Hello,

We run guided city tours and rent small electric vehicles to commuters. We'd like a seated, self-balancing electric unicycle: one driven wheel, a saddle, and somewhere to rest the feet. We expect to take 1,000 a year.

It must carry 145 kg, cruise at 20 km/h with a motor rated at 1000 W, and go at least 10 km on level streets. Some of our routes have short ramps of 30%, which a rider of full weight should manage. People will stand on one foot to mount, so either foot support must take the whole rider at its middle.

Between rides the machines stand in narrow racks and go up stairs by hand. Please keep to 500 mm long, 450 mm wide in use, 220 mm wide when stored, and 15 kg. The lowest point of the saddle's top must be adjustable from 840 to 880 mm above the floor, without tools.

The machines live outdoors in rain and road spray. Our chargers stay: they give 58.4 V at 2 A for a 53 V nominal battery, through a 5.5 x 2.5 mm plug. Only someone we've authorised should be able to switch a machine on.

Two things matter to us from experience. A low, overheated or faulty battery must not drop the rider without warning. And our staff must be able to mend a puncture with hand tools, using a tyre and tube that any bicycle shop stocks.

Please send us your proposal.

Regards

---

**What the rider asks of one wheel**

The machine comes to about 13.2 kg, so with the rider the tyre carries 158 kg, or 1,552 N. On a 30% ramp gravity takes 446 N and rolling about 22 N. On the level at 15 km/h I estimate 30 N. A rider on one foot puts 145 × 9.81 = 1,420 N on one support. Fore and aft, the rider's lean can load the seat with as much moment about the axle as the wheel can answer, so the peak wheel torque also sizes the seat tube.

**Choosing the wheel**

A 20 inch tyre, 47-406, is 500 mm across and uses up the whole length limit. It also needs 10% more torque on every ramp. The 18 inch size, 47-355, measures 454 mm and is an ordinary bicycle tyre, so I take that. The ramp then needs 468 N × 0.227 m = 106 N m.

**A motor without backlash**

A geared hub motor would be lighter, but balancing reverses the torque constantly, and gear play would be felt at each reversal. A direct-drive motor has no play and also brakes. The stator is 250 mm across and 25 mm long, rated 41 N m, with 100 N m for seconds. At 20 km/h the wheel turns at 24.5 rad/s, and 41 × 24.5 = 1,000 W. Top speed is 290 rpm, 25 km/h, which leaves some speed in hand for balancing at cruise.

Forty-six magnets run 0.6 mm from the stator, in a steel ring shrunk into the rim. Two covers close the motor, each with a 6203 bearing and a lip seal. Each bearing carries about 750 N at rest, half of the load less the wheel's own weight.

The axle stands still and its left end is bored 7 mm for the leads. Its ends are 16 mm with flats 12 mm apart, which leaves 2.5 mm between bore and flat.

**A fork that is also the battery box**

The chargers fix the voltage. Fourteen lithium-ion cells would also suit 58.4 V, but would sit close to their limit when full, and this machine brakes into its battery. Sixteen iron phosphate cells give 16 × 3.3 = 53 V and end at 3.65 V each. At 2.5 Ah they hold 132 Wh, and each can give 50 A against the 30 A fuse.

A battery box behind the saddle would pull the balance point aft. Instead each leg of the fork is a tube, 86 x 38 mm, with eight cells lying fore and aft above each other. The legs' inner faces stand 88 mm apart. The covers' seal bosses reach 40.5 mm from the middle plane, which leaves 3.5 mm a side.

A channel, the crown, joins the legs 8 mm above the tyre and houses the controller and the battery's management board. Its 12 mm floor carries the seat tube and cools the six power transistors. The threads in it are blind, so spray has no way up through them.

**Clamping the axle so that the wheel comes out downward**

Closed axle holes would make a puncture a dismantling job. I split the frame at the axle: a block in the leg's foot above, a cap below, four M5 screws a side. At 4 N m each screw pulls about 4 / (0.19 × 0.005) = 4.2 kN, so 17 kN a side.

The cap bears only on the axle's flat and on a 5 mm heel at the outer edge. Elsewhere there is a 0.8 mm gap, so the screws always take up. About half the pull, 8 kN, squeezes the flats. They are 10.6 mm wide and can resist 8 × 10.6 = 85 N m a side, against 50 N m at peak torque.

**Foot supports that fold**

Fixed supports would break the 220 mm storage width. Each peg therefore hinges on a hanger below the axle and folds up 88 degrees against the leg. Width is 402 mm down and 192 mm folded. A heel under the hanger stops the peg when down.

With the rider halfway from pivot to tip, the peg's root, 51 x 13 mm, carries 1,420 × 47 mm = 67 N m, or 46 MPa. Just inboard, where the ears begin to rise, I estimate 60 MPa. The heel presses with 1,420 × 65.5 / 22 = 4.2 kN, so the 5/16 inch pivot bolt carries 5.6 kN in double shear, 57 MPa. Disc springs on the bolt give about 900 N mm of drag. A 0.3 kg peg needs at most about 200 N mm to stay up.

**A seat that slides by hand**

A bolted clamp needs a tool, so a cam lever squeezes a collar on the slit seat tube. The 25.4 mm steel post slides 58 mm, which puts the saddle's hollow between 831 and 889 mm. A groove marks the least insertion, 60 mm. At full height that groove is at the tube's mouth. The post stands 24 mm behind the axle, so the rider's weight adds 34 N m to the wheel's 100 N m. Over a section modulus of 706 mm³ that gives 190 MPa, before the notch's own effect, in S355 steel.

The saddle is foam on a ribbed glass-filled nylon pan, held by four M6 studs to a bent steel plate on the post. A handle in front and a bumper behind take knocks.

**Keeping the drive alive**

A usual battery board cuts the pack off when a cell runs low. Here that would throw the rider. So no switch lies in the drive's path, only plugs, a fuse and a shunt. The management board reports low, over-full, hot or cold cells to the controller, which sounds a buzzer, tilts the rider back, slows and only then switches off. A key switch in series with the push button decides who can start it.

The motor's leads run unbroken through the axle and up the left leg to the controller. No cable crosses the pegs or the seat slide.

**Making a thousand a year**

Legs, crown, seat tube and hangers have constant sections, so they are 6061 extrusions, cut and machined. They weld well and regain strength when the welded frame is heat treated. Axle seats, post bore and pivot holes are cut after that, because welding moves them.

Blocks, caps, pegs, collar and lever are milled. The rim is gravity die cast in A356, which can be heat treated. The 2,000 thin, ribbed covers are pressure die cast. Both are turned where they fit. Base, handle and bumper are injection moulded, with draft and even walls.

Bearings, seals, stator, magnets, cells, tyre, switches, carrying strap and sewn cover are bought.

**Assembly, and a flat tyre**

The frame is welded, heat treated, machined and coated first, then the wheel is built. Its leads are fed up the empty left leg, the axle goes up into the blocks, and the caps close. Pegs, half packs, boards and top plate follow, then the collar and saddle.

For a puncture, eight screws free the wheel. A loop in the leads lets it drop 60 mm, and the tube passes over the right axle end.

**Check against the brief**

- Payload 145 kg: missed for the tyre, and to be tested for the rest. The sections worked above hold at rest, but the saddle's pan, the slit seat tube and its weld, the collar's grip on the post, shock and fatigue are still open. Bicycle tyres of this size are commonly marked for well under 158 kg, so a stronger one must be found.
- Whole rider on one foot: to be tested. With the load halfway from pivot to tip the peg sees about 60 MPa and the hanger's weld 34 MPa, which both hold, but the axle's bending isn't worked and must be before release, with the bearings' tilting load. At the very tip the cap's heel would begin to part, which more pull on its screws must prevent.
- 20 km/h and 1000 W: met by rating. Cruising takes 36 N × 0.227 m = 8 N m of the rated 41.
- 30% ramp at full payload: missed. 100 N m climbs about 28%, and 30% with a rider of about 135 kg, with nothing left for balance. The stator must be longer than 25 × 106 / 100 = 26.5 mm, by a balance reserve still to be worked out, which adds width and current. How long the winding bears that torque must be worked out too, and for that I need the ramps' length from you. The seat post and the axle's flats, worked above for 100 N m, must be worked again for the higher torque.
- 10 km: to be tested at 15 km/h, missed at 20 km/h. 30 N is 8.3 Wh/km, or 11 at 75% efficiency, which gives 12 km at 15 km/h. At 20 km/h the air's 8 N grow to 14 N and the range falls to 132 × 0.75 / 10 = 9.9 km, so there is no margin. The pack needs 3 Ah, which gives 10 × 3 / 2.5 = 12 km with new cells. An allowance for age and cold must still be added.
- Size: met as drawn, at 454 mm long, 402 mm wide and 192 mm stored. That leaves 28 mm of stored width for the longer stator and any growth of the legs, so it is open until they are drawn. A second column of the present cells, at their 27.5 mm pitch, would take 2 × 27.5 = 55 mm, hence the slimmer ones below.
- 15 kg: met as drawn. I estimate about 13.2 kg, which is 1 kg over my own budget of 12.2 kg. That leaves 1.8 kg for the longer stator and second string, so it is open until they are weighed.
- Saddle 840 to 880 mm without tools: met, 831 to 889 mm.
- Charger and authorised start: met by a 5.5 x 2.5 mm socket rated 5 A, by 16 × 3.65 = 58.4 V, and by the key.
- Rain and spray: to be tested. Seals, gasket and drains are in place.
- Battery warning: to be tested for low, hot and faulty cells. Missed for a blown fuse, since only the motor balances the rider. Hard riding could blow it: 100 N m at 20 km/h would draw at least 100 × 24.5 / 53 = 46 A through the 30 A fuse, so the controller's current limit, and the torque it leaves for balance, must be settled first. There is neither a friction brake nor a brake resistor, so a full battery limits long descents: the machine then warns, slows and stops, which must be tried downhill at full charge and payload. The pack must become two parallel strings of slimmer cells, each fused and able to stop the rider alone, so the legs may grow. Whether such cells give that current, and 3 Ah together, must be checked.
- Puncture with hand tools: met, though the saddle, collar and top plate must come off to draw the lead loop back.
- Tyre and tube from any bicycle shop: met for the tyre's size, missed for its load and for the tube. The stronger tyre must also be one that shops stock. The motor fills the middle of the wheel, so the tube needs a bent valve, which many shops would have to order. Would you keep such tubes in stock yourselves?
- 1,000 a year: the processes suit it; not costed.

The handle's opening is 58 mm wide but only about 16 mm fore and aft, so it takes fingertips, not a whole hand. That grip can slip on stairs, so a 25 mm webbing strap is buckled through the opening and round the handle's nose. Its slack hangs below and is pulled up to carry. A hand 100 mm wide, 40 mm above the nose, needs 100 mm across, 127 mm for the two sides and 55 mm round the nose, 282 mm in all, and the loop has 292 mm. Carrying comfort needs a trial, and so does the strap's wear on the handle's edges. The handle's nose and screws have yet to be calculated for the 13.2 × 9.81 = 130 N they lift, and for jerks.

**Why this wheel isn't ready to ride**

The changes asked for above aren't yet in the model that follows, and all of them hold up its release.

design.py (build123d, millimetres) builds the pieces and their assembly, and ends with product, the parts list, where each made piece names the folder of its shop programs. Its other words: bodies: what moves as one, the first standing still; joins: how the copies of a body hold; joints: a tree, each at 0 in the pose drawn; after: joints that move first; holds_by: the pair that keeps a setting, or hand, or load; stops: copies that meet at the end of a range; rolls: how it runs on the floor; cables: drawn only; order: each copy with the way it comes from, and how far; show: about six seconds of the product at work; comes_out: pulls right out; along: threaded on before the wire is fixed; seat: steadied by a rider; in_place: wound, tied or threaded where it sits; carries: the load of its use; yearly: how many are made in a year; spec: the ratings, loads, sizes and flows of such a product; drives: what moves each axis; tools: tool points with their payload; balances: it walks, flies, swims or balances. Part 1 of 3:

FILE: design.py
"""Seated self-balancing electric unicycle with a direct-drive hub motor. x is forward, y is the machine's left, z is up."""

import functools
import math
from bisect import bisect
from itertools import accumulate

from build123d import *


LOW = (Align.CENTER, Align.CENTER, Align.MIN)
HIGH = (Align.CENTER, Align.CENTER, Align.MAX)
SIDES = (-1, 1)  # right, left
LEAD_IN = 0.5
CLEARANCE = {3: 3.4, 4: 4.5, 5: 5.5, 6: 6.6}  # ISO 273 medium
PITCH = {3: 0.5, 4: 0.7, 5: 0.8, 6: 1, 8: 1.25}  # ISO 261 coarse

# Tyre and tube, ETRTO 47-355
TYRE_R, TYRE_W, TYRE_WALL, TREAD_DEPTH = 227, 50, 1.6, 1.4
TREAD_EDGE_R, TREAD_PITCHES, GROOVE_W = 204, 100, 1.4
SIDEWALL_RING_RS, SIDEWALL_RING_D = (188, 199), 1
TUBE_WALL = 0.7
VALVE_SLOT_W, VALVE_SLOT_L, VALVE_ANGLE, VALVE_BEND_R = 8.5, 13.5, 90, 153  # the bent Schrader valve turns in through a slot along the rim
AXLE_Z = TYRE_R

# Rim
BEAD_R, FLANGE_R, FLANGE_FOOT_R = 177.5, 184, 173.5  # bead seat ETRTO 355
RIM_W, RIM_INNER_W = 36, 30
WELL_R, WELL_W, WELL_TOP_W = 166, 12, 22
SLOT_OUT_R, SLOT_IN_R = 162, 146.5
RIM_STEP_R, RIM_STEP_W = 167.5, 22
SPOKES, SPOKE_ROOT_W, SPOKE_TIP_W, SPOKE_ANGLE, SPOKE_BLEND_R = 6, 45, 55, -4, 2
SPOKE_T = 7
GUSSET_W, GUSSET_L, GUSSET_H = 22, 11, 2.5
SHELL_W, SHELL_FACE_R, SHELL_BORE_D = 32, 143, 265  # the ring that holds the magnets
LEDGE_T, LEDGE_H = 1, 1.5  # the rim's stop for the back ring, and the back ring's for the magnets

# Motor: 51 slots, 46 poles
STATOR_D, STATOR_BORE_D, STACK, YOKE = 250, 214, 25, 4
KEYS, KEY_W, KEY_L, KEY_H, KEY_PLAY = 4, 8, 5, 2, 0.1  # tabs of the outermost laminations, in notches of the carrier
TEETH, TOOTH_W, SHOE_H, SLOT_MOUTH = 51, 6.5, 2, 2.5
COIL_T, COIL_END = 3.2, 4
AIR_GAP, MAGNETS, MAGNET_T, MAGNET_ARC, MAGNET_EDGE = 0.6, 46, 3, 7.8, 0.3  # the magnets butt, a glue line apart
BACK_RING_BORE_D = STATOR_D + 2 * (AIR_GAP + MAGNET_T)
PRESS_FIT, GLUE_LINE = 0.1, 0.03
CARRIER_T, CARRIER_BEND_R, CARRIER_HOLE_D = 1, 3, 40.2
WINDOWS, WINDOW_OUT_R, CARRIER_SPOKE_W, WINDOW_CORNER_R = 6, 95, 28, 7
RIB_FROM_R, RIB_TO_R, RIB_R, RIB_H = 40, 86, 11, 2  # beads in the carrier's spokes
HUB_D, HUB_W, HUB_FLANGE_D, HUB_FLANGE_T = 40, 10, 48, 2
AXLE_L, AXLE_MIDDLE_D, AXLE_COLLAR_D, AXLE_COLLAR_W = 132, 22, 25, 3
AXLE_END_D, AXLE_FLATS, FLAT_FROM, FLAT_ROOT_R = 16, 12, 41.5, 2  # the flats run out 0.5 short of the frame, and centre the wheel as it goes in
WIRE_BORE_D, WIRE_SLOT_FROM, WIRE_SLOT_TO, WIRE_SLOT_W, WIRE_SLOT_R = 7, 6, 18.5, 7.4, 2.2
BEARING_BORE, BEARING_D, BEARING_W, BEARING_Y = 17, 40, 12, 20  # ISO 15 size 6203
BALL_PITCH_R, BALL_R = 14.5, 3.4
SHIM_D, SHIM_T, END_FLOAT = 24, 0.2, 0.1  # DIN 988; 0.1 to 0.3 thick, picked to leave the wheel this float
SEAL_D, SEAL_W = 30, 7  # DIN 3760, 17 x 30 x 7

# Motor cover; heights are from its seat on the rim
COVER_R, COVER_FLANGE_T, DOME_R, DOME_ARC_R = 142.5, 4, 134, 22
COVER_H, COVER_WALL, RING_H = 17, 2, 1.2
COVER_RINGS = [(101, 114.5), (52.5, 63.5)]  # raised and turned
COVER_SCREWS, COVER_SCREW_R, COVER_SCREW_ANGLE = 9, 138, 25
DOME_BLEND_R, SCALLOP_D = 3, 8.4  # the blend at the dome's foot is cut back round each screw's head
COVER_TAP_DEPTH, COVER_DRILL_DEPTH = 10, 12.5
SPIGOT_L, SPIGOT_PLAY = 2, 0.05  # its faced end stays 0.5 off the back ring and the ledge
SEAL_BOSS_R, SEAL_BOSS_H, BEARING_BOSS_R = 18, 24.5, 23
COVER_RIBS, COVER_RIB_T, COVER_RIB_H, COVER_RIB_END_R = 5, 2, 8, 104

# Frame
LEG_L, LEG_OUTER_R = 86, 12
LEG_T, LEG_WALL, LEG_INNER_R, LEG_Y = 38, 2.2, 2, 63
LEG_FOOT_Z, LEG_TOP_Z, CROWN_FOOT_Z = AXLE_Z + 8, 542, 462
CROWN_W = 2 * LEG_Y - LEG_T
CROWN_WALL, CROWN_FLOOR, CROWN_INNER_R = 2.5, 12, 0.5  # the floor takes the seat tube's moment to the legs, and cools the bridge
FLOOR_TAP_DEPTH, FLOOR_DRILL_DEPTH = 7, 9.5  # blind, so that no spray from the tyre gets in
FLOOR_Z = CROWN_FOOT_Z + CROWN_FLOOR
PORT_INSET, PORT_BOSS_D, PORT_MOUTH, PORT_TAP_DEPTH = 4.5, 7.2, 1.6, 12  # screw ports
PORT_X, PORT_Y = LEG_L / 2 - PORT_INSET, LEG_T / 2 - PORT_INSET
LEG_WINDOW_W, LEG_WINDOW_Z, LEG_WINDOW_R = 62, FLOOR_Z, 8.5  # level with the crown's floor, so that no water can stand on it
SEAT_X, SEAT_TUBE_D, SEAT_TUBE_BORE, SEAT_TUBE_TOP_Z = -24, 31, 25.5, 585.5  # bore for a 25.4 post
SEAT_FOOT_BORE, POST_STOP_H, SEAT_PLAY = 22, 5, 0.2  # the foot passes through the crown's floor, and its narrow bore stops the post
SEAT_SQUARE, SEAT_FRONT_R, SEAT_REAR_R, SEAT_SQUARE_TOP_Z = 32, 8, 1, LEG_TOP_Z - 2  # inside the crown the tube is square, and all its welds lie there
DOWEL_D, DOWEL_L, DOWEL_X, DOWEL_PROUD, DOWEL_PLAY = 2.5, 10, 18, 2, 0.1  # they place the legs on the crown for welding
SLIT_W, SLIT_L, SLIT_HOLE_D = 2, 32, 4
TOP_PLATE_T, GASKET_GAP = 2.5, 1.3
GASKET_T, GASKET_W, GASKET_GRIP, SPACER_D, SPACER_BORE = 2, 5, 0.3, 6, 4.2  # closed-cell sponge, squeezed 35% down to its spacers
TUBE_GRIP, TUBE_GAP = 0.9, 0.3  # of the gasket and of the plate round the seat tube
TOP_Z = LEG_TOP_Z + GASKET_GAP + TOP_PLATE_T
BUTTON_AT, LOCK_AT, SOCKET_AT = (17, -LEG_Y), (-20, -LEG_Y), (-4, LEG_Y)
BUTTON_D, LOCK_D, SOCKET_D, PANEL_PLAY = 16, 12, 12, 0.2
AXLE_WINDOW_W, AXLE_WINDOW_H, SEAM_BREAK = 14, 10, 0.3
AXLE_SEAT_W, AXLE_SEAT_L, AXLE_SEAT_R = 16.2, 28, 4.5
PINCH_GAP, BLOCK_HEEL_W = 0.8, 5  # the cap bears only on a heel along the block's outer edge and on the axle's flat, so that its screws always take up
BLOCK_SPIGOT_H, BLOCK_SPIGOT_PLAY, BLOCK_SPIGOT_CUT = 14, 0.2, 7.2  # it bridges the axle and follows the leg's inside, cut back at the screw ports
BLOCK_TAP_DEPTH, BLOCK_DRILL_DEPTH = 13, 16
WIRE_WAY_W, WIRE_WAY_L, WIRE_WAY_R, WIRE_WAY_Y = 18, 10, 3.5, -10.5  # the motor's lugs and Hall plug pass it one by one
BUNG_T, BUNG_GRIP, BUNG_Z, BUNG_NOTCH = 8, 0.5, 10, 5.4
CAP_T, CAP_SCREW_X = 9, 28.5
CAP_SCREW_YS = (-11, 6)  # between the heel and the flat's middle
CAP_SPIGOT_H, CAP_SPIGOT_PLAY, CAP_SPIGOT_R = 14, 0.4, 2  # stiffens the cap under the axle and locates the hanger

# Hangers and pegs; the peg's sizes are from its pivot
HANGER_W, HANGER_NOTCH_W, HANGER_NOTCH_L, HANGER_WELD = 38, 8, 14, 4.5
HANGER_T, HANGER_WALL, HANGER_CORNER_R = 32, 3.5, 3
HANGER_BEVEL, HANGER_WELD_LAND, WELD_TOE = 2.5, 1.8, 0.2  # its top is bevelled, so that the weld goes right through the wall
PIVOT_Y, PIVOT_Z, PIVOT_HOLE_D = 70, AXLE_Z - 91.5, 8
PIVOT_D, PIVOT_PITCH, PIVOT_GRIP, PIVOT_L, PIVOT_FLATS, PIVOT_HEAD_H, PIVOT_NUT_H = 7.94, 25.4 / 24, 49.2, 62.7, 12.7, 4.8, 8.7  # AN5-23A, 5/16-24: its plain shank reaches into the far ear
PEG_W, PEG_L, EAR_R = 51, 131, 10
TREAD_DROP, TIP_DROP, TIP_T = 12.5, 7, 9
PEG_ROOT_T, EAR_BLEND_R = 13, 8.5
HEEL_L = HANGER_T - EAR_R
DISC_D, DISC_BORE, DISC_T, DISC_H = 16, 8.2, 0.6, 1.05  # DIN 2093 B 16, unloaded
EAR_GAP, DISC_SEAT_D, DISC_SEAT_DEPTH = 0.5, 16.2, 0.25  # each disc is pressed 0.3 and gives 375 N: about 900 N mm of drag on a peg
EAR_T = (PEG_W - HANGER_W) / 2 - EAR_GAP
PEG_FOLD = math.degrees(math.acos((LEG_Y + LEG_T / 2 - PIVOT_Y) / math.hypot(PEG_L, TIP_DROP)) + math.atan2(TIP_DROP, PEG_L))

# Collar and lever; sizes are from the post's axis and the collar's middle
COLLAR_D, COLLAR_H, COLLAR_BORE = 36, 15, 31.1
COLLAR_LIP_D, COLLAR_LIP_T, COLLAR_SLIT = 25.8, 1.5, 3
COLLAR_Z = SEAT_TUBE_TOP_Z + COLLAR_LIP_T - COLLAR_H / 2
CAM_X, CAM_R, LUG_END_X = -23, 6.5, -29
LUG_W, CAM_THROW, CAM_PAST_CENTRE, CAM_PIN_D = 24, 0.7, 10, 8
CAM_WASHER_D, CAM_WASHER_T, CAM_WASHER_H, CAM_SEAT_R = 13, 2.5, 3.8, 7.5  # hollowed for the cam
CAM_Y = -(LUG_W / 2 + CAM_WASHER_T + CAM_R)
LEVER_H, FORK_W, FORK_END_X = 13.5, 5.5, -16.5
LOOP_FROM_X, LOOP_WIDEST_X, LEVER_TIP_X, LOOP_H, LOOP_TIP_R = 7, 19, 35, 18, 4.5
LOOP_HOLE_X, LOOP_HOLE_H, LOOP_HOLE_SIDE_R, LOOP_HOLE_END_R = 20, 9, 28.5, 3.5
LEVER_T, LEVER_TIP_Y = 4.5, -8
THUMB_NUT_D, THUMB_NUT_L, CAM_ROD_L, CAM_PIN_PLAY, CAM_WASHER_BORE = 12, 9, 45, 0.06, 5.2

# Post and saddle; sizes are from the post's axis and SADDLE_Z
SADDLE_Z = 755
POST_D, POST_L, KNURL_FROM, KNURL_TO = 25.38, 294, 20, 280
POST_BORE, POST_INSERTION, MARK_TOOL_R, MARK_DEPTH, MARK_LAND = 21.4, 60, 1.5, 0.2, 12  # a groove in a plain band marks the least insertion, ISO 4210-2
POST_PLATE_T, POST_PLATE_W, POST_PLATE_TIP_W, POST_PLATE_LEGS, POST_TAPER_FROM, POST_VENT_D = 6, 44, 14, (44, 56), 10, 14  # it rises under both ends of the base
STUD_PLATE_L, STUD_PLATE_W, STUD_PLATE_T, STUD_X, STUD_Y, STUD_L = 74, 38, 2, 28, 12, 40
STUD_PLATE_Z, STUD_BOSS_D = 37, 11.5
STUDS = [(x * STUD_X, y * STUD_Y) for x in SIDES for y in SIDES]
DECK_Z, DECK_FLAT_X, DECK_BEND_R = 14, 48, 20  # the line on which the base's ribs stand on the post plate
REAR_SLOPE, FRONT_SLOPE = 28, 23
SKIRT_EDGE = [(-150, 62), (-91, 25), (-65, 10), (-62, 12), (-45, 3), (45, 3), (104, 29), (128, 41), (200, 79)]  # it shows as a lip ahead of the bumper
BASE_WALL, RIB_T, RIB_DRAFT, RIB_RISE, PLATE_PLAY = 3, 2.3, 0.5, 4, 1
BASE_RIB_XS, BASE_RIB_YS = (-88, -62, -STUD_X, STUD_X, 64, 98, 133), (-13, 0, 13)  # under the pan
VINYL_T, HOOD_WALL, HOOD_PLAY, SEAM_GAP = 1, 3, 0.4, 0.5
STITCH_INSET, STITCH_W, STITCH_DEPTH = 2, 0.6, 0.4  # the side panels' top stitching
# Rows: x, half width, foot, crown, fullness
PAD_ROWS = [(-137, 16, 36, 48, 3), (-134, 27, 35, 62, 3), (-130, 37, 33, 82, 3), (-125, 43, 31, 92, 3), (-119, 48, 27, 95, 3), (-100, 55, 18, 92, 3), (-80, 56, 8, 89, 3),
            (-55, 50, -4, 86, 3), (-25, 41, -11, 82, 3), (5, 36, -12, 79, 3), (25, 35, -11, 78, 3), (45, 35, -7, 80, 3), (70, 37, 2, 87, 3), (98, 41, 14, 98, 3),
            (120, 44, 24, 107, 3), (138, 45, 32, 111, 3), (150, 43, 38, 112, 3), (159, 39, 43, 109, 3), (165, 33, 47, 100, 3), (170, 22, 50, 78, 3)]
BASE_ROWS = [(-124, 31, 28, 54, 4), (-112, 42, 23, 51.5, 4), (-100, 48, 17, 49.5, 4), (-80, 50, 7, 46, 4), (-58, 45, -4, 39, 4.5), (-40, 39, -9, 36.5, 5), (-20, 34, -12, 36.5, 5),
             (10, 30, -13, 36.5, 5), (40, 29, -9, 36.5, 5), (70, 29, 1, 47, 5), (106, 27, 17, 57, 5), (134, 27, 30, 65, 5), (164, 25, 45, 72, 5)]  # a pan that follows the pad's outline
PAD_EDGE = [(-91.5, 28), (-64, 13), (-34, 0), (-5, -3), (30, -2), (62, 9), (104, 27), (120, 39), (136, 53)]  # lower edge, between bumper and handle
PAD_TAIL = [(-145, 80), (-130, 74), (-117, 68), (-101, 61), (-95.5, 54), (-93, 44)]  # edge over the bumper
PAD_NOSE = [(140, 62), (142, 78), (151, 88), (162, 100), (175, 112)]  # edge over the handle
TOP_SEAM = [(-150, 102), (-117, 91), (-98, 85), (-80, 76), (-53, 72), (-20, 67), (12, 63), (31, 64), (51, 69), (77, 79), (116, 93), (133, 101), (147, 106), (180, 112)]
REAR_SEAM = [(-98, 85), (-80, 75), (-64, 65), (-52, 51), (-41, 33), (-36, 13), (-36, -20)]
FRONT_SEAM = [(124, 100), (115, 91), (107, 80), (102, 65), (99, 47), (101, 27), (106, 5)]
BUMPER_PROUD, BUMPER_EDGE = 1, [(-150, 54), (-88, 19)]
HANDLE_ROWS = [(106, 32, 22, 62, 5), (124, 34, 30, 68, 5), (140, 36, 38, 76, 5), (152, 37, 44, 87, 5), (164, 38, 49, 99, 4.5), (178, 39, 55, 108, 4), (190, 39, 60, 110, 3.5),
               (202, 37, 64, 108, 3.5), (212, 33, 68, 103, 3), (219, 27, 71, 96, 3), (224, 18, 73, 85, 3)]
HANDLE_EDGE = [(100, 27), (128, 39), (160, 56), (178, 67), (196, 73), (230, 79)]
FINGER_X, FINGER_L, FINGER_W = 171, 14, 56  # opening in the handle's top
RIDGE_X, RIDGE_T, RIDGE_H = 212, 3, 1.5  # across the handle's nose
RIDGE_W = 36
CARRY_W, CARRY_T = 25, 1.5  # the carrying strap
CARRY_LOOP = [(190, 0), (215, 0), (228, 40), (228, 98), (207, 112)]  # its inside, from the slack below the handle round the nose to the top
HANDLE_SCREWS = [(116, 13, 38, 51), (150, 13, 55, 65)]  # x, y, height of the head's seat, height of the boss's foot
BUMPER_SCREWS = [(-106, 13, 40.5, 48)]
HANDLE_PILOTS, BUMPER_PILOTS = (11, 17), (12.6,)  # cored up to the wall
TAPPING_D, TAPPING_PILOT_D, BOSS_D = 4.2, 3.3, 8.5

# Half packs: eight 26650 cells lie above each other in each leg
CELL_D, CELL_L, CELLS, CELL_PITCH = 26, 65, 8, 27.5
CELL_CAP_D, CELL_RING_D, CELL_RING_BORE, CELL_RING_T = 15, 25, 15.5, 0.4  # the ring lies between the can's shoulder and the link
HOLDER_D, HOLDER_DEPTH, HOLDER_END_T, HOLDER_PLAY, HOLDER_SLOT_W = 29.4, 10, 1.2, 0.15, 15
LINK_T, LINK_W, LINK_L, TAB_L, LINK_CORNER_R, LINK_HOLE_D = 0.3, 14, 40, 20, 2, 3
LINK_COVER_T, LINK_COVER_W, LINK_COVER_L, TAP_HOLE_D = 0.5, 24, 218, 9
SIDE_PAD_T, SIDE_PAD_W, SIDE_PAD_H, PAD_CORNER_R = 3, 60, 190, 2
PULL_PLATE_T, PULL_PLATE_W = 2, 64
STRAP_W, STRAP_T, STRAP_LAP, STRAP_LOOP_L, STRAP_LOOP_D, STRAP_Z = 12, 0.6, 20, 26, 11.5, 500
FOOT_PAD_T, FOOT_PAD_L, FOOT_PAD_H, FOOT_PAD_Y = 10, 66, 19, 9
CELL_ZS = [LEG_FOOT_Z + BLOCK_SPIGOT_H + FOOT_PAD_H - 2 + HOLDER_D / 2 + k * CELL_PITCH for k in range(CELLS)]
PACK_Z = (CELL_ZS[0] + CELL_ZS[-1]) / 2
FRONT_LINK_ZS = [z + CELL_PITCH / 2 for z in CELL_ZS[0::2]]
REAR_LINK_ZS = [z + CELL_PITCH / 2 for z in CELL_ZS[1:-1:2]]
TAB_ZS = [CELL_ZS[0], CELL_ZS[-1]]
PULL_PLATE_H = LEG_TOP_Z - PACK_Z + SIDE_PAD_H / 2

# Boards, in the crown and on the stator
BOARD_T, BOARD_W, BOARD_REAR_X, CONTROLLER_FRONT_X, MANAGER_FRONT_X = 1.6, 84, -38, 31, 38
BOARD_NOTCH_X, BOARD_NOTCH_W, BOARD_CORNER_R, BOARD_HOLE_D, POWER_HOLE_D = -7, 36, 3, 3.2, 2.7
BOARD_HOLES = [(x, side * 37.5) for x in (-33, 26) for side in SIDES]
LOWER_STANDOFF, UPPER_STANDOFF = 6, 25
CONTROLLER_Z = FLOOR_Z + LOWER_STANDOFF
MANAGER_Z = CONTROLLER_Z + BOARD_T + UPPER_STANDOFF
FET_PIN_X, FET_SCREW_X, FET_PITCH, THERMAL_PAD_T = 18, 35, 11.5, 0.5  # TO-220AB
THERMAL_PAD_X, THERMAL_PAD_L, THERMAL_PAD_W, THERMAL_PAD_HOLE_D = 29.5, 21, 86, 6.6  # it reaches well past the live tabs, round the front standoffs
FET_YS = [(k - 2.5) * FET_PITCH for k in range(6)]
TERMINAL_X, TERMINAL_H, LUG_T, LUG_L, LUG_ANGLE = 26, 6, 0.8, 16, 135
TERMINAL_YS = [k * 2 * FET_PITCH for k in (-1, 0, 1)]
XH_PITCH, XH_H, XT60_PITCH, XT60_L, XT60_W, XT60_H, XT60_GRIP = 2.5, 9.5, 7.2, 16, 16, 8.4, 9  # JST XH and XT60 plugs
HALL_PLUG_AT, LINK_AT, SUPPLY_AT = (-18, 37.5), (-5, 21.2), (-2.5, -33)  # on the controller
PACK_PLUG_X, BALANCE_PLUG_AT, CHARGE_PLUG_AT, FUSE_AT = -20, (19, 24), (-2, 37.5), (32, 0)  # on the management board
SWITCH_PLUG_AT, LINK_PLUG_AT = (-2, -16), (-2, 2)  # across its middle
HALL_R, HALL_ANGLES, HALL_BOARD_R, HALL_BOARD_ARC = 124.2, (79.6, 90, 100.4), (110, 126.5), 30  # 240 electrical degrees apart
TIE_R, SEALANT_FROM, SEALANT_L = 62, 50, 12


def polar(r, angle):
    return Vector(r * math.cos(math.radians(angle)), r * math.sin(math.radians(angle)))


def both_halves(half):
    """A section (r, z) that is given above its middle plane, completed below it."""
    return half + [(r, -z) for r, z in reversed(half)]


def turned(profile):
    """A profile of (r, z) corners, revolved about z."""
    with BuildPart() as round_part:
        with BuildSketch(Plane.XZ):
            with BuildLine():
                Polyline(*profile, close=True)
            make_face()
        revolve(axis=Axis.Z)
    return round_part.part


# ---------------------------------------------------------------- wheel; its axis is z, and +z is the machine's right
SECTION_R = TYRE_R - TYRE_W / 2  # middle of the tyre's round section
CARCASS_R = TYRE_W / 2 - TREAD_DEPTH
CASING_R = CARCASS_R - TYRE_WALL


def tyre_sector():
    """Two pitches of the tread."""
    pitch = 360 / TREAD_PITCHES
    with BuildPart() as tread_layer:
        with BuildSketch(Plane.XZ):
            with Locations((SECTION_R, 0)):
                Circle(TYRE_W / 2 + 1)
                Circle(CARCASS_R + 0.3, mode=Mode.SUBTRACT)
        revolve(axis=Axis.Z, revolution_arc=5 * pitch)
    with BuildPart() as slanted:
        with BuildSketch():
            with BuildLine():
                groove = ThreePointArc(polar(TREAD_EDGE_R + 6, pitch), polar(TREAD_EDGE_R + 13, 2.5 * pitch), polar(TYRE_R - 4.5, 4 * pitch))
                offset(groove, amount=0.5, side=Side.LEFT, closed=False, mode=Mode.REPLACE)
                offset(amount=1, side=Side.RIGHT)
            make_face()
        extrude(amount=TYRE_W, both=True)
        add(tread_layer.part, mode=Mode.INTERSECT)
    with BuildPart() as crosswise:
        with BuildSketch(Plane.XZ):
            with Locations((SECTION_R, 0)):
                Circle(TYRE_W / 2 + 2)
                Circle(CARCASS_R + 0.15, mode=Mode.SUBTRACT)
            Rectangle(2 * TREAD_EDGE_R - 2, 2 * TYRE_W, mode=Mode.SUBTRACT)
        extrude(amount=GROOVE_W / 2, both=True)
    with BuildPart() as sector:
        with BuildSketch(Plane.XZ):
            with Locations((SECTION_R, 0)):
                Circle(TYRE_W / 2)
            Rectangle(2 * TREAD_EDGE_R, 2 * TYRE_W, mode=Mode.SUBTRACT)
            with Locations(*[(TYRE_R, side * 4) for side in SIDES]):  # grooves beside the middle rib
                Rectangle(2 * TREAD_DEPTH, GROOVE_W, mode=Mode.SUBTRACT)
            with Locations((SECTION_R, 0)):
                Circle(CARCASS_R)
            with Locations(*[(r, side * math.sqrt(CARCASS_R ** 2 - (SECTION_R - r) ** 2)) for r in SIDEWALL_RING_RS for side in SIDES]):
                Circle(SIDEWALL_RING_D / 2)
            with Locations((FLANGE_R, 0)):  # beads
                Rectangle(2 * (FLANGE_R - BEAD_R), RIM_INNER_W)
                Rectangle(3 * (FLANGE_R - BEAD_R), WELL_TOP_W + 1, mode=Mode.SUBTRACT)
            with Locations((SECTION_R, 0)):
                Circle(CASING_R, mode=Mode.SUBTRACT)
        revolve(axis=Axis.Z, revolution_arc=2 * pitch)
        with PolarLocations(0, 3, 0, 3 * pitch):
            add(crosswise.part, mode=Mode.SUBTRACT)
        with PolarLocations(0, 2, -2 * pitch, 4 * pitch):
            add(slanted.part, mode=Mode.SUBTRACT)
    return sector.part


def make_tyre():
    sector = tyre_sector()
    ends = sector.faces().filter_by(GeomType.PLANE).sort_by(SortBy.AREA)[-2:]
    skin = [face for face in sector.faces() if face not in ends]
    return Solid(Shell([place * face for place in PolarLocations(0, TREAD_PITCHES // 2) for face in skin]))


def make_tube():  # as inflated; its Schrader valve is bent to the left
    with BuildPart() as valve:
        with BuildLine():
            FilletPolyline((WELL_R + TUBE_WALL / 2, 0, 0), (VALVE_BEND_R, 0, 0), (VALVE_BEND_R, 0, -26), radius=7)
        with BuildSketch(Plane.YZ.offset(WELL_R + TUBE_WALL / 2)):
            Circle(3.8)
        sweep()
        with Locations((VALVE_BEND_R, 0, -20)):  # cap
            Cylinder(4.8, 11, align=HIGH)
    with BuildPart() as tube:
        with BuildSketch(Plane.XZ):
            for wall, mode in ((0.05, Mode.ADD), (TUBE_WALL, Mode.SUBTRACT)):
                with Locations((SECTION_R, 0)):
                    Circle(CASING_R - wall, mode=mode)
                Polygon(*both_halves([(WELL_R + wall, WELL_W / 2 - wall), (BEAD_R, WELL_TOP_W / 2 - wall), (SECTION_R, WELL_TOP_W / 2 - wall)])[::-1], align=None, mode=mode)
        revolve(axis=Axis.Z)
        add(valve.part, rotation=(0, 0, VALVE_ANGLE))
    return tube.part


def rim_flank():
    """The rim's side, as cast, from the slots out to the flange."""
    return [(SLOT_OUT_R, 0), (SLOT_OUT_R + 0.3, 5), (SLOT_OUT_R + 2, 8), (RIM_STEP_R, RIM_STEP_W / 2), (RIM_STEP_R + 2.5, RIM_STEP_W / 2 + 0.6), (FLANGE_FOOT_R, RIM_W / 2)]


def rim_bed():
    """The tyre's bed, from the flange's edge in to the well."""
    return [(FLANGE_R - LEAD_IN, RIM_W / 2), (FLANGE_R, RIM_W / 2 - LEAD_IN), (FLANGE_R, RIM_INNER_W / 2 + LEAD_IN), (FLANGE_R - LEAD_IN, RIM_INNER_W / 2), (BEAD_R, RIM_INNER_W / 2), (BEAD_R, WELL_TOP_W / 2), (WELL_R, WELL_W / 2)]


def shell_flank():
    return [(SLOT_IN_R, 0), (SLOT_IN_R - 1, SHELL_W / 2 - 3), (SHELL_FACE_R, SHELL_W / 2)]


def closed(half):
    """A section whose upper half starts on the middle plane."""
    return half + [(r, -z) for r, z in reversed(half[1:])]


def spokes():
    root, tip = (math.degrees(math.asin(width / 2 / r)) for width, r in ((SPOKE_ROOT_W, SLOT_IN_R), (SPOKE_TIP_W, SLOT_OUT_R)))
    flank = [polar(SLOT_IN_R, root), polar(SLOT_OUT_R, tip)]
    in_shell, in_rim = [polar(SLOT_IN_R - 3, root + 2), polar(SLOT_IN_R - 1, root + 2)], [polar(SLOT_OUT_R + 1, tip + 2), polar(SLOT_OUT_R + 3, tip + 2), polar(SLOT_OUT_R + 3, tip / 3)]
    with BuildPart() as spoke:
        with BuildSketch():
            Polygon(*both_halves([(corner.X, corner.Y) for corner in (*in_shell, *flank, *in_rim)])[::-1], align=None)
            fillet([corner for corner in vertices() if SLOT_IN_R - 0.5 < Vector(corner).length < SLOT_OUT_R + 0.5], SPOKE_BLEND_R)
        extrude(amount=SPOKE_T / 2, taper=4)
        with BuildSketch(Plane.XY.offset(SPOKE_T / 2)):
            Polygon((SLOT_IN_R - 3, -GUSSET_W / 2 - 3), (SLOT_IN_R + GUSSET_L, 0), (SLOT_IN_R - 3, GUSSET_W / 2 + 3), align=None)
        extrude(amount=GUSSET_H, taper=15)
        mirror(about=Plane.XY)
    return [Rot(0, 0, k * 360 / SPOKES) * spoke.part for k in range(SPOKES)]


def valve_slot():
    with BuildPart() as slot:
        with BuildSketch(Plane(polar(SLOT_OUT_R - 2, VALVE_ANGLE), x_dir=polar(1, VALVE_ANGLE + 90), z_dir=polar(1, VALVE_ANGLE))):
            SlotOverall(VALVE_SLOT_L, VALVE_SLOT_W)
        extrude(amount=BEAD_R - SLOT_OUT_R, taper=-1)
    return slot.part


def make_rim():
    with BuildPart() as rim:
        add(turned(closed(shell_flank() + [(SHELL_BORE_D / 2 + LEAD_IN, SHELL_W / 2), (SHELL_BORE_D / 2, SHELL_W / 2 - LEAD_IN)])))
        with Locations((0, 0, -STACK / 2)):
            Cylinder(SHELL_BORE_D / 2 + 1, LEDGE_T, align=HIGH)
            Cylinder(SHELL_BORE_D / 2 - LEDGE_H, LEDGE_T, align=HIGH, mode=Mode.SUBTRACT)
        add(turned(closed(rim_flank() + rim_bed())))
        add(spokes())
        for side in SIDES:  # M4 for the covers
            with Locations((0, 0, side * (SHELL_W - COVER_TAP_DEPTH) / 2)), PolarLocations(COVER_SCREW_R, COVER_SCREWS, COVER_SCREW_ANGLE):
                Cylinder(2, COVER_TAP_DEPTH, mode=Mode.SUBTRACT)
            with Locations((0, 0, side * (SHELL_W - COVER_DRILL_DEPTH) / 2)), PolarLocations(COVER_SCREW_R, COVER_SCREWS, COVER_SCREW_ANGLE):
                Cylinder((4 - PITCH[4]) / 2, COVER_DRILL_DEPTH, mode=Mode.SUBTRACT)
        add(valve_slot(), mode=Mode.SUBTRACT)
    return rim.part


def make_back_ring():  # knurled outside, so that the rim still drives it when hot
    outer, bore, half = (SHELL_BORE_D + PRESS_FIT) / 2, BACK_RING_BORE_D / 2, STACK / 2
    return turned([(bore + LEAD_IN, -half), (outer - LEAD_IN, -half), (outer, LEAD_IN - half), (outer, half + LEDGE_T - LEAD_IN), (outer - LEAD_IN, half + LEDGE_T),
                   (bore - LEDGE_H, half + LEDGE_T), (bore - LEDGE_H, half), (bore, half), (bore, LEAD_IN - half)])


def make_magnet():
    with BuildPart() as magnet:
        with BuildSketch(Plane.XZ) as section:
            with Locations((STATOR_D / 2 + AIR_GAP, 0)):
                Rectangle(MAGNET_T - GLUE_LINE, STACK, align=(Align.MIN, Align.CENTER))
            chamfer(section.vertices().group_by(Axis.X)[-1], MAGNET_EDGE)
        revolve(axis=Axis.Z, revolution_arc=MAGNET_ARC)
    return magnet.part


BEARING_SEAT_D = BEARING_D - 0.02  # N7
BEARING_FROM, BEARING_TO = BEARING_Y - SHELL_W / 2, BEARING_Y - SHELL_W / 2 + BEARING_W
SPIGOT_R = (SHELL_BORE_D - SPIGOT_PLAY) / 2


def cover_body(stock=0):
    """The cover with its ribs; with stock, as it leaves the die: fuller on the faces that are turned, and drafted."""
    under, dome_in, lean = COVER_H - COVER_WALL, SPIGOT_R - COVER_WALL - 0.3, 0.6 * bool(stock)
    rings = [point for inner, outer in COVER_RINGS for point in ((outer, COVER_H), (outer - 0.3, COVER_H + RING_H + stock), (inner + 0.3, COVER_H + RING_H + stock), (inner, COVER_H))]
    if stock:
        bores = [(SEAL_D / 2 - stock - lean, SEAL_BOSS_H), (SEAL_D / 2 - stock, BEARING_TO - stock), (BEARING_D / 2 - stock - lean, BEARING_TO - stock), (BEARING_D / 2 - stock, BEARING_FROM)]
        seat = [(SPIGOT_R + stock, -SPIGOT_L - stock), (SPIGOT_R + stock + 0.1, -stock), (COVER_R + stock / 20, -stock), (COVER_R - 0.2, COVER_FLANGE_T)]
    else:
        bores = [(SEAL_D / 2 + LEAD_IN, SEAL_BOSS_H), (SEAL_D / 2, SEAL_BOSS_H - LEAD_IN), (SEAL_D / 2, BEARING_TO), (BEARING_SEAT_D / 2, BEARING_TO), (BEARING_SEAT_D / 2, BEARING_FROM + LEAD_IN), (BEARING_SEAT_D / 2 + LEAD_IN, BEARING_FROM)]
        seat = [(SPIGOT_R - LEAD_IN, -SPIGOT_L), (SPIGOT_R, LEAD_IN - SPIGOT_L), (SPIGOT_R, 0), (COVER_R, 0), (COVER_R - 0.2, COVER_FLANGE_T)]
    with BuildPart() as ribs:
        with BuildSketch(Plane.XY.offset(under + 0.5)):
            with PolarLocations((BEARING_BOSS_R - 1 + COVER_RIB_END_R) / 2, COVER_RIBS):
                Rectangle(COVER_RIB_END_R - BEARING_BOSS_R + 1, COVER_RIB_T + 0.6)
        extrude(amount=-COVER_RIB_H - 0.5, taper=3)
        add(turned([(0, 0), (COVER_R, 0), (COVER_R, under - 1), (COVER_RIB_END_R, under - 1), (0, under - COVER_RIB_H - 1)]), mode=Mode.SUBTRACT)
    with BuildPart() as cover:
        with BuildSketch(Plane.XZ):
            with BuildLine():
                Polyline(*rings, (BEARING_BOSS_R, COVER_H), (SEAL_BOSS_R + 0.3, COVER_H + 3), (SEAL_BOSS_R, SEAL_BOSS_H), *bores, (BEARING_BOSS_R, BEARING_FROM), (BEARING_BOSS_R + 0.6, under - 1.5), (BEARING_BOSS_R + 2, under), (rings[0][0], under))
                RadiusArc((rings[0][0], under), (dome_in, COVER_FLANGE_T), DOME_ARC_R - COVER_WALL)
                Polyline((dome_in, COVER_FLANGE_T), (dome_in + 0.3, -SPIGOT_L - stock), *seat, (DOME_R, COVER_FLANGE_T))
                RadiusArc(rings[0], (DOME_R, COVER_FLANGE_T), DOME_ARC_R)
            make_face()
            fillet(vertices().sort_by_distance((DOME_R, COVER_FLANGE_T))[0], DOME_BLEND_R)
        revolve(axis=Axis.Z)
        add(ribs.part)
        with Locations((0, 0, COVER_FLANGE_T)), PolarLocations(COVER_SCREW_R, COVER_SCREWS):
            Cone(SCALLOP_D / 2, SCALLOP_D / 2 + 0.3, DOME_BLEND_R, align=LOW, mode=Mode.SUBTRACT)
    return cover.part


def make_motor_cover():  # its spigot is bedded in flange sealant
    with BuildPart() as cover:
        add(cover_body())
        with PolarLocations(COVER_SCREW_R, COVER_SCREWS):
            Cylinder(CLEARANCE[4] / 2, 3 * COVER_FLANGE_T, mode=Mode.SUBTRACT)
    return cover.part


def make_bearing_inner_ring():
    with BuildPart() as ring:
        Cylinder(12.2, BEARING_W, align=LOW)
        Cylinder(BEARING_BORE / 2, BEARING_W, align=LOW, mode=Mode.SUBTRACT)
        with Locations((0, 0, BEARING_W / 2)):  # raceway
            Torus(BALL_PITCH_R, BALL_R + 0.02, mode=Mode.SUBTRACT)
    return ring.part


def make_bearing_outer_ring():
    with BuildPart() as ring:
        Cylinder(BEARING_D / 2, BEARING_W, align=LOW)
        Cylinder(16.4, BEARING_W, align=LOW, mode=Mode.SUBTRACT)
        with Locations((0, 0, 0.3)):  # balls between their seals
            Cylinder(16.4, BEARING_W - 0.6, align=LOW)
        Cylinder(12.25, BEARING_W, align=LOW, mode=Mode.SUBTRACT)
        with Locations((0, 0, BEARING_W / 2)):
            Torus(BALL_PITCH_R, BALL_R)
    return ring.part


def make_bearing_shim():
    with BuildPart() as shim:
        Cylinder(SHIM_D / 2, SHIM_T, align=HIGH)
        Cylinder(BEARING_BORE / 2 + 0.05, SHIM_T, align=HIGH, mode=Mode.SUBTRACT)
    return shim.part


def make_shaft_seal():
    r, room = BEARING_BORE / 2, (SEAL_D - BEARING_BORE) / 2
    case = [(0.93, 0), (1, 0.1), (1, 0.9), (0.93, 1), (0.76, 1), (0.72, 0.95), (0.72, 0.28)]
    lip = [(0.3, 0.28), (0.25, 0.42), (0.4, 0.6), (0.4, 0.76), (0.3, 0.95), (0.23, 0.95), (0, 0.72), (0.2, 0.28), (0.22, 0)]
    return turned([(r + a * room, b * SEAL_W) for a, b in case] + [(r + a * SEAL_W, b * SEAL_W) for a, b in lip])


# ---------------------------------------------------------------- axle and stator
JOURNAL_D = BEARING_BORE - 0.01  # g6: the inner rings stand still under the load, and slide on by hand
SHOULDER_Y = BEARING_Y - SHIM_T - END_FLOAT / 2


def axle_profile(journal_d=JOURNAL_D):
    """The right half of the axle, from its end in to the bearing's shoulder."""
    end = AXLE_L / 2
    return [(AXLE_END_D / 2 - LEAD_IN, end), (AXLE_END_D / 2, end - LEAD_IN), (AXLE_END_D / 2, FLAT_FROM + 1.5), (journal_d / 2, FLAT_FROM - 0.5), (journal_d / 2, SHOULDER_Y),
            (AXLE_MIDDLE_D / 2 - LEAD_IN, SHOULDER_Y), (AXLE_MIDDLE_D / 2, SHOULDER_Y - LEAD_IN)]


def make_axle():
    collar = [(AXLE_MIDDLE_D / 2, HUB_W / 2 + AXLE_COLLAR_W), (AXLE_COLLAR_D / 2, HUB_W / 2 + AXLE_COLLAR_W), (AXLE_COLLAR_D / 2, HUB_W / 2), (AXLE_MIDDLE_D / 2, HUB_W / 2)]
    with BuildPart() as axle:
        add(turned([(0, AXLE_L / 2), *axle_profile(), *collar, *[(r, -z) for r, z in reversed(axle_profile())], (0, -AXLE_L / 2)]))
        with BuildSketch(Plane.YZ):  # flats
            with GridLocations(AXLE_FLATS + AXLE_END_D, 2 * FLAT_FROM + AXLE_L / 2, 2, 2):
                RectangleRounded(AXLE_END_D, AXLE_L / 2, FLAT_ROOT_R)
        extrude(amount=AXLE_END_D, both=True, mode=Mode.SUBTRACT)
        with Locations((0, 0, -WIRE_SLOT_FROM - 3)):  # the wires' way
            Cylinder(WIRE_BORE_D / 2, AXLE_L, align=HIGH, mode=Mode.SUBTRACT)
        with Locations((0, 0, -AXLE_L / 2)):
            Cone(WIRE_BORE_D / 2 + LEAD_IN, WIRE_BORE_D / 2, LEAD_IN, align=LOW, mode=Mode.SUBTRACT)
        with BuildSketch(Plane.XZ):
            with Locations((0, -(WIRE_SLOT_FROM + WIRE_SLOT_TO) / 2)):
                RectangleRounded(WIRE_SLOT_W, WIRE_SLOT_TO - WIRE_SLOT_FROM, WIRE_SLOT_R)
        extrude(amount=-AXLE_COLLAR_D, mode=Mode.SUBTRACT)
    return axle.part


MOTOR_WIRE_D, POWER_WIRE_D, SIGNAL_WIRE_D = 2.6, 3, 1.2  # PTFE: 2.5 mm2, 3.3 mm2 and 0.35 mm2
BUNDLE = 1.4  # half the spacing of the four leads in the axle


def make_axle_sealant():  # shuts the bore round the leads and grips them
    with BuildPart() as sealant:
        Cylinder(WIRE_BORE_D / 2 - GLUE_LINE, SEALANT_L, align=HIGH)
        with GridLocations(2 * BUNDLE, 2 * BUNDLE, 2, 2):
            Cylinder(MOTOR_WIRE_D / 2, SEALANT_L, align=HIGH, mode=Mode.SUBTRACT)
    return sealant.part


HUB_BORE_D = AXLE_MIDDLE_D + 0.05


def make_stator_hub():
    bore, half = HUB_BORE_D / 2, HUB_W / 2
    return turned([(bore + LEAD_IN, half), (HUB_D / 2, half), (HUB_D / 2, CARRIER_T + HUB_FLANGE_T), (HUB_FLANGE_D / 2, CARRIER_T + HUB_FLANGE_T), (HUB_FLANGE_D / 2, CARRIER_T), (HUB_D / 2, CARRIER_T),
                   (HUB_D / 2, LEAD_IN - half), (HUB_D / 2 - LEAD_IN, -half), (bore, -half), (bore, half - LEAD_IN)])


def carrier_form(inset, height):
    """The room inside the carrier's outer face, or with an inset its inner face."""
    with BuildPart() as rib:
        with BuildSketch(Plane.XY.offset(RIB_H + CARRIER_T - RIB_R)):
            with Locations(((RIB_FROM_R + RIB_TO_R) / 2, 0)):
                SlotCenterToCenter(RIB_TO_R - RIB_FROM_R, 2 * (RIB_R - CARRIER_T + inset))
            split(bisect_by=Plane.XZ)
        revolve(axis=Axis((0, 0, RIB_H + CARRIER_T - RIB_R), (1, 0, 0)), revolution_arc=-180)
    with BuildPart() as form:
        with Locations((0, 0, inset)):
            Cylinder((STATOR_BORE_D + PRESS_FIT) / 2 - inset, height - inset, align=LOW)
        fillet(form.edges().sort_by(Axis.Z)[0], CARRIER_BEND_R + CARRIER_T - inset)
        with PolarLocations(0, WINDOWS, 90):
            add(rib.part, mode=Mode.SUBTRACT)
    return form.part


def carrier_window():
    """The corners of the window between two spokes, about +x."""
    apex = CARRIER_SPOKE_W / 2 / math.sin(math.pi / WINDOWS)
    return [(apex, 0), *[(WINDOW_OUT_R, side * (WINDOW_OUT_R - apex) * math.tan(math.pi / WINDOWS)) for side in SIDES]]


def make_carrier_half():
    with BuildPart() as carrier:
        add(carrier_form(0, STACK / 2))
        add(carrier_form(CARRIER_T, STACK), mode=Mode.SUBTRACT)
        with BuildSketch() as holes:
            with PolarLocations(0, WINDOWS):
                Polygon(*carrier_window(), align=None)
            fillet(holes.vertices(), WINDOW_CORNER_R)
            Circle(CARRIER_HOLE_D / 2)
        extrude(amount=STACK, mode=Mode.SUBTRACT)
        with Locations((0, 0, STACK / 2)), PolarLocations(STATOR_BORE_D / 2, KEYS):
            Box(2 * KEY_H, KEY_W + KEY_PLAY, 2 * (KEY_L + KEY_PLAY), mode=Mode.SUBTRACT)
    return carrier.part


def make_stator_core():
    with BuildPart() as core:
        with BuildSketch():
            Circle(STATOR_D / 2)
            Circle(STATOR_D / 2 - SHOE_H, mode=Mode.SUBTRACT)
            with PolarLocations(STATOR_D / 2, TEETH, 180 / TEETH):
                Rectangle(3 * SHOE_H, SLOT_MOUTH, mode=Mode.SUBTRACT)
            Circle(STATOR_BORE_D / 2 + YOKE)
            with PolarLocations(STATOR_D / 2 - SHOE_H / 2, TEETH):
                Rectangle((STATOR_D - STATOR_BORE_D) / 2, TOOTH_W, align=(Align.MAX, Align.CENTER))
            Circle(STATOR_BORE_D / 2, mode=Mode.SUBTRACT)
        extrude(amount=STACK / 2, both=True)
        with Locations((0, 0, -STACK / 2)), PolarLocations(STATOR_BORE_D / 2, KEYS):
            Box(2 * KEY_H, KEY_W, KEY_L, align=LOW)
        with Locations(*[Rot(0, 0, angle) * Pos(HALL_R + 0.5, 0, -STACK / 2) for angle in HALL_ANGLES]):  # grooves for the Hall sensors
            Box(2.6, 4.2, 8, mode=Mode.SUBTRACT)
    return core.part


BUS_R, BUS_Y = STATOR_BORE_D / 2 + YOKE - 0.5, STACK / 2 + 2.2


def make_winding():
    inner, outer = STATOR_BORE_D / 2 + YOKE + 0.2, STATOR_D / 2 - SHOE_H - 0.5
    with BuildPart() as coil:
        with BuildSketch(Plane.YZ.offset(inner)):
            RectangleRounded(TOOTH_W + 2 * COIL_T, STACK + 2 * COIL_END, COIL_END + 0.5)
            Rectangle(TOOTH_W, STACK, mode=Mode.SUBTRACT)
        extrude(amount=outer - inner)
    with BuildPart() as winding:
        with Locations((0, 0, -BUS_Y)):  # the strands that run from coil to coil
            Cylinder(BUS_R + 1.5, 2.4)
            Cylinder(BUS_R - 1.5, 2.4, mode=Mode.SUBTRACT)
        with PolarLocations(0, TEETH):
            add(coil.part)
    return winding.part


def hall_board_corners():
    return [polar(r, 90 + side * HALL_BOARD_ARC / 2) for r, side in zip((*HALL_BOARD_R, *HALL_BOARD_R[::-1]), (-1, -1, 1, 1))]


def make_hall_board():
    a, b, c, d = hall_board_corners()
    with BuildPart() as board:
        with BuildSketch():
            with BuildLine():
                Line(a, b)
                RadiusArc(b, c, -HALL_BOARD_R[1])
                Line(c, d)
                RadiusArc(d, a, HALL_BOARD_R[0])
            make_face()
        extrude(amount=BOARD_T)
    return board.part

def make_hall_sensor():  # TO-92S; the leads end at the board
    with BuildPart() as sensor:
        with Locations((0, 0, COIL_END + 4)):
            Box(1.55, 4.1, 3.1, align=HIGH)
        with GridLocations(1, 1.27, 1, 3):
            Box(0.4, 0.4, COIL_END + 1, align=LOW)
    return sensor.part


def make_cable_tie():  # round a spoke and the wires
    inside = [(-CARRIER_SPOKE_W / 2, -CARRIER_T), (-4, -13), (4, -13), (CARRIER_SPOKE_W / 2, -CARRIER_T), (CARRIER_SPOKE_W / 2, CARRIER_T), (3, CARRIER_T + RIB_H), (-3, CARRIER_T + RIB_H), (-CARRIER_SPOKE_W / 2, CARRIER_T)]
    with BuildPart() as tie:
        with BuildSketch(Plane.XZ):
            Polygon(*inside, align=None)
            offset(amount=1)
            Polygon(*inside, align=None, mode=Mode.SUBTRACT)
            with Locations((0, -15.5)):
                Rectangle(6, 4)
        extrude(amount=1.8, both=True)
    return tie.part


# ---------------------------------------------------------------- frame; a leg's outer side is -y
def leg_outline(inset=0):
    with BuildSketch() as outline:
        Rectangle(LEG_L - 2 * inset, LEG_T - 2 * inset)
        fillet(outline.vertices().group_by(Axis.Y)[0], LEG_OUTER_R - inset)
        fillet(outline.vertices().group_by(Axis.Y)[-1], max(LEG_INNER_R - inset, 0.5))
    return outline.sketch


def leg_section():
    """The extrusion: a tube with an open screw port in each inner corner."""
    with BuildSketch() as section:
        add(leg_outline())
        add(leg_outline(LEG_WALL), mode=Mode.SUBTRACT)
        for side in SIDES:
            with Locations((side * PORT_X, PORT_Y)):
                Circle(PORT_BOSS_D / 2)
                Circle((4 - PITCH[4]) / 2, mode=Mode.SUBTRACT)
                Rectangle(PORT_BOSS_D, PORT_MOUTH, rotation=side * 45 - 90 - side * 90, align=(Align.MIN, Align.CENTER), mode=Mode.SUBTRACT)
    return section.sketch


LEG_H, DOWEL_Z = LEG_TOP_Z - LEG_FOOT_Z, CROWN_FOOT_Z + CROWN_FLOOR / 2


def make_leg():
    with BuildPart() as leg:
        extrude(leg_section(), amount=LEG_H)
        with BuildSketch(Plane.XZ.offset(-LEG_T / 2)):  # opens into the crown
            with Locations((0, LEG_H)):
                RectangleRounded(LEG_WINDOW_W, 2 * (LEG_TOP_Z - LEG_WINDOW_Z), LEG_WINDOW_R)
            with Locations(*[(side * DOWEL_X, DOWEL_Z - LEG_FOOT_Z) for side in SIDES]):
                Circle((DOWEL_D + DOWEL_PLAY) / 2)
        extrude(amount=LEG_WALL + 1, mode=Mode.SUBTRACT)
        with Locations(*[(side * PORT_X, PORT_Y, LEG_H) for side in SIDES]):
            Cylinder(2, PORT_TAP_DEPTH, align=HIGH, mode=Mode.SUBTRACT)
    return leg.part


CROWN_H = LEG_TOP_Z - CROWN_FOOT_Z


def crown_section():
    with BuildSketch() as section:
        Rectangle(LEG_L, CROWN_H, align=(Align.CENTER, Align.MIN))
        fillet(section.vertices().group_by(Axis.Y)[0], 3)
        with Locations((0, CROWN_FLOOR)):
            RectangleRounded(LEG_L - 2 * CROWN_WALL, 2 * CROWN_H, CROWN_INNER_R, align=(Align.CENTER, Align.MIN), mode=Mode.SUBTRACT)
    return section.sketch


FLOOR_SCREWS = [*BOARD_HOLES, *[(FET_SCREW_X, y) for y in FET_YS]]
DOWEL_HOLE_D = DOWEL_D - 0.02


def make_crown():
    with BuildPart() as crown:
        with BuildSketch(Plane.XZ):
            add(crown_section())
        extrude(amount=CROWN_W / 2, both=True)
        with Locations((SEAT_X, 0)):
            Cylinder((SEAT_TUBE_D + SEAT_PLAY) / 2, CROWN_FLOOR, align=LOW, mode=Mode.SUBTRACT)
        with Locations((0, 0, CROWN_FLOOR / 2)), GridLocations(2 * DOWEL_X, CROWN_W, 2, 2):
            Cylinder(DOWEL_HOLE_D / 2, 2 * DOWEL_L, rotation=(90, 0, 0), mode=Mode.SUBTRACT)
        with Locations(*[(x, y, CROWN_FLOOR) for x, y in FLOOR_SCREWS]):  # M3
            Cylinder(1.5, FLOOR_TAP_DEPTH, align=HIGH, mode=Mode.SUBTRACT)
            Cylinder((3 - PITCH[3]) / 2, FLOOR_DRILL_DEPTH, align=HIGH, mode=Mode.SUBTRACT)
    return crown.part


SEAT_TUBE_L = SEAT_TUBE_TOP_Z - CROWN_FOOT_Z


def seat_tube_section():  # the extrusion
    with BuildSketch() as section:
        Rectangle(SEAT_SQUARE, SEAT_SQUARE)
        fillet(section.vertices().group_by(Axis.X)[-1], SEAT_FRONT_R)
        fillet(section.vertices().group_by(Axis.X)[0], SEAT_REAR_R)
        Circle(SEAT_FOOT_BORE / 2, mode=Mode.SUBTRACT)
    return section.sketch


def seat_tube_ends():
    """What is turned, each from its end inward: the foot up to the shoulder that stands on the crown's floor, and the top down to where it runs out into the square."""
    outer, past_corners, square_top = SEAT_TUBE_D / 2, 0.75 * SEAT_SQUARE, SEAT_SQUARE_TOP_Z - CROWN_FOOT_Z
    return ([(outer - LEAD_IN, 0), (outer, LEAD_IN), (outer, CROWN_FLOOR), (past_corners, CROWN_FLOOR)],
            [(outer - LEAD_IN, SEAT_TUBE_L), (outer, SEAT_TUBE_L - LEAD_IN), (outer, square_top), (past_corners, square_top + outer - past_corners)])


def make_seat_tube():
    bore, (foot, top) = SEAT_TUBE_BORE / 2, seat_tube_ends()
    with BuildPart() as tube:
        extrude(seat_tube_section(), amount=SEAT_TUBE_L)
        add(turned([(bore, POST_STOP_H), (0, POST_STOP_H), (0, 0), *foot, *top[::-1], (bore + LEAD_IN, SEAT_TUBE_L), (bore, SEAT_TUBE_L - LEAD_IN)]), mode=Mode.INTERSECT)
        with BuildSketch(Plane.YZ):  # the slit faces aft
            with Locations((0, SEAT_TUBE_L)):
                Rectangle(SLIT_W, 2 * SLIT_L)
            with Locations((0, SEAT_TUBE_L - SLIT_L)):
                Circle(SLIT_HOLE_D / 2)
        extrude(amount=-SEAT_TUBE_D, mode=Mode.SUBTRACT)
    return tube.part


CAP_SCREWS = [(x * CAP_SCREW_X, y) for x in SIDES for y in CAP_SCREW_YS]
BLOCK_T, SEAT_DEPTH = LEG_FOOT_Z - AXLE_Z, AXLE_FLATS / 2


def block_spigot():
    with BuildSketch() as spigot:
        add(leg_outline(LEG_WALL + BLOCK_SPIGOT_PLAY))
        with Locations(*[(side * (LEG_L / 2 - LEG_WALL), LEG_T / 2 - LEG_WALL) for side in SIDES]):
            Rectangle(2 * BLOCK_SPIGOT_CUT, 2 * BLOCK_SPIGOT_CUT, rotation=45, mode=Mode.SUBTRACT)
    return spigot.sketch


def wire_way():
    with BuildSketch() as way:
        with Locations((0, WIRE_WAY_Y)):
            RectangleRounded(WIRE_WAY_W, WIRE_WAY_L, WIRE_WAY_R)
    return way.sketch


def axle_seat(face_z=0):
    """The room that block and cap leave between them: the seat with its lead-in at the face, and the window beyond the axle's end."""
    with BuildPart() as seat:
        with BuildSketch():
            with Locations((0, LEG_T / 2)):
                RectangleRounded(AXLE_SEAT_W, 2 * AXLE_SEAT_L, AXLE_SEAT_R)
        extrude(amount=SEAT_DEPTH, both=True)
        with BuildSketch(Plane.XZ.offset(-LEG_T / 2)), Locations((0, face_z)):
            RegularPolygon(AXLE_SEAT_W / 2 + LEAD_IN, 4)
            Rectangle(2 * AXLE_SEAT_W, 2 * LEAD_IN, mode=Mode.INTERSECT)
        extrude(amount=AXLE_SEAT_L - AXLE_SEAT_R)
        Box(AXLE_WINDOW_W, LEG_T, AXLE_WINDOW_H)
    return seat.part


def make_axle_block():  # the axle's middle is at z = 0
    with BuildPart() as block:
        extrude(leg_outline(), amount=BLOCK_T)
        extrude(block_spigot(), amount=BLOCK_T + BLOCK_SPIGOT_H)
        chamfer(block.edges().group_by(Axis.Z)[-1], LEAD_IN)
        chamfer(block.edges().group_by(Axis.Z)[0], SEAM_BREAK)
        with Locations((0, BLOCK_HEEL_W)):  # the pinch gap
            Box(LEG_L, LEG_T, PINCH_GAP, align=LOW, mode=Mode.SUBTRACT)
        add(axle_seat(PINCH_GAP), mode=Mode.SUBTRACT)
        extrude(wire_way(), amount=BLOCK_T + BLOCK_SPIGOT_H, mode=Mode.SUBTRACT)
        with Locations(*CAP_SCREWS):  # M5
            Cylinder(2.5, BLOCK_TAP_DEPTH, align=LOW, mode=Mode.SUBTRACT)
            Cylinder((5 - PITCH[5]) / 2, BLOCK_DRILL_DEPTH, align=LOW, mode=Mode.SUBTRACT)
    return block.part


def make_way_bung():  # keeps the spray out of the right leg, and lets it drain
    return pad(WIRE_WAY_W + 2 * BUNG_GRIP, WIRE_WAY_L + 2 * BUNG_GRIP, BUNG_T, WIRE_WAY_R)


def make_lead_bung():  # the same in the left leg; its notch holds the motor's leads against the way's outer wall
    with BuildPart() as bung:
        add(make_way_bung())
        with Locations((0, -WIRE_WAY_L / 2)):
            Box(BUNG_NOTCH, 2 * BUNG_NOTCH, BUNG_T, align=LOW, mode=Mode.SUBTRACT)
    return bung.part


def cap_spigot():
    with BuildSketch() as spigot:
        with Locations((0, LEG_Y - PIVOT_Y + HANGER_T / 2 - EAR_R)):
            RectangleRounded(HANGER_W - 2 * HANGER_WALL - CAP_SPIGOT_PLAY, HANGER_T - 2 * HANGER_WALL - CAP_SPIGOT_PLAY, CAP_SPIGOT_R)
    return spigot.sketch


def make_axle_cap():
    with BuildPart() as cap:
        extrude(leg_outline(), amount=-CAP_T)
        chamfer(cap.edges().group_by(Axis.Z)[-1], SEAM_BREAK)
        add(axle_seat(), mode=Mode.SUBTRACT)
        with Locations(*CAP_SCREWS):
            Cylinder(CLEARANCE[5] / 2, CAP_T, align=HIGH, mode=Mode.SUBTRACT)
        with BuildSketch(Plane.XY.offset(-CAP_T)):
            add(cap_spigot())
        extrude(amount=-CAP_SPIGOT_H)
        chamfer(cap.edges().group_by(Axis.Z)[0], LEAD_IN)
    return cap.part


HANGER_TOP = AXLE_Z - CAP_T - PIVOT_Z


def hanger_section():
    with BuildSketch() as section:
        with Locations((0, HANGER_T / 2 - EAR_R)):
            RectangleRounded(HANGER_W, HANGER_T, HANGER_CORNER_R)
            RectangleRounded(HANGER_W - 2 * HANGER_WALL, HANGER_T - 2 * HANGER_WALL, 1, mode=Mode.SUBTRACT)
    return section.sketch
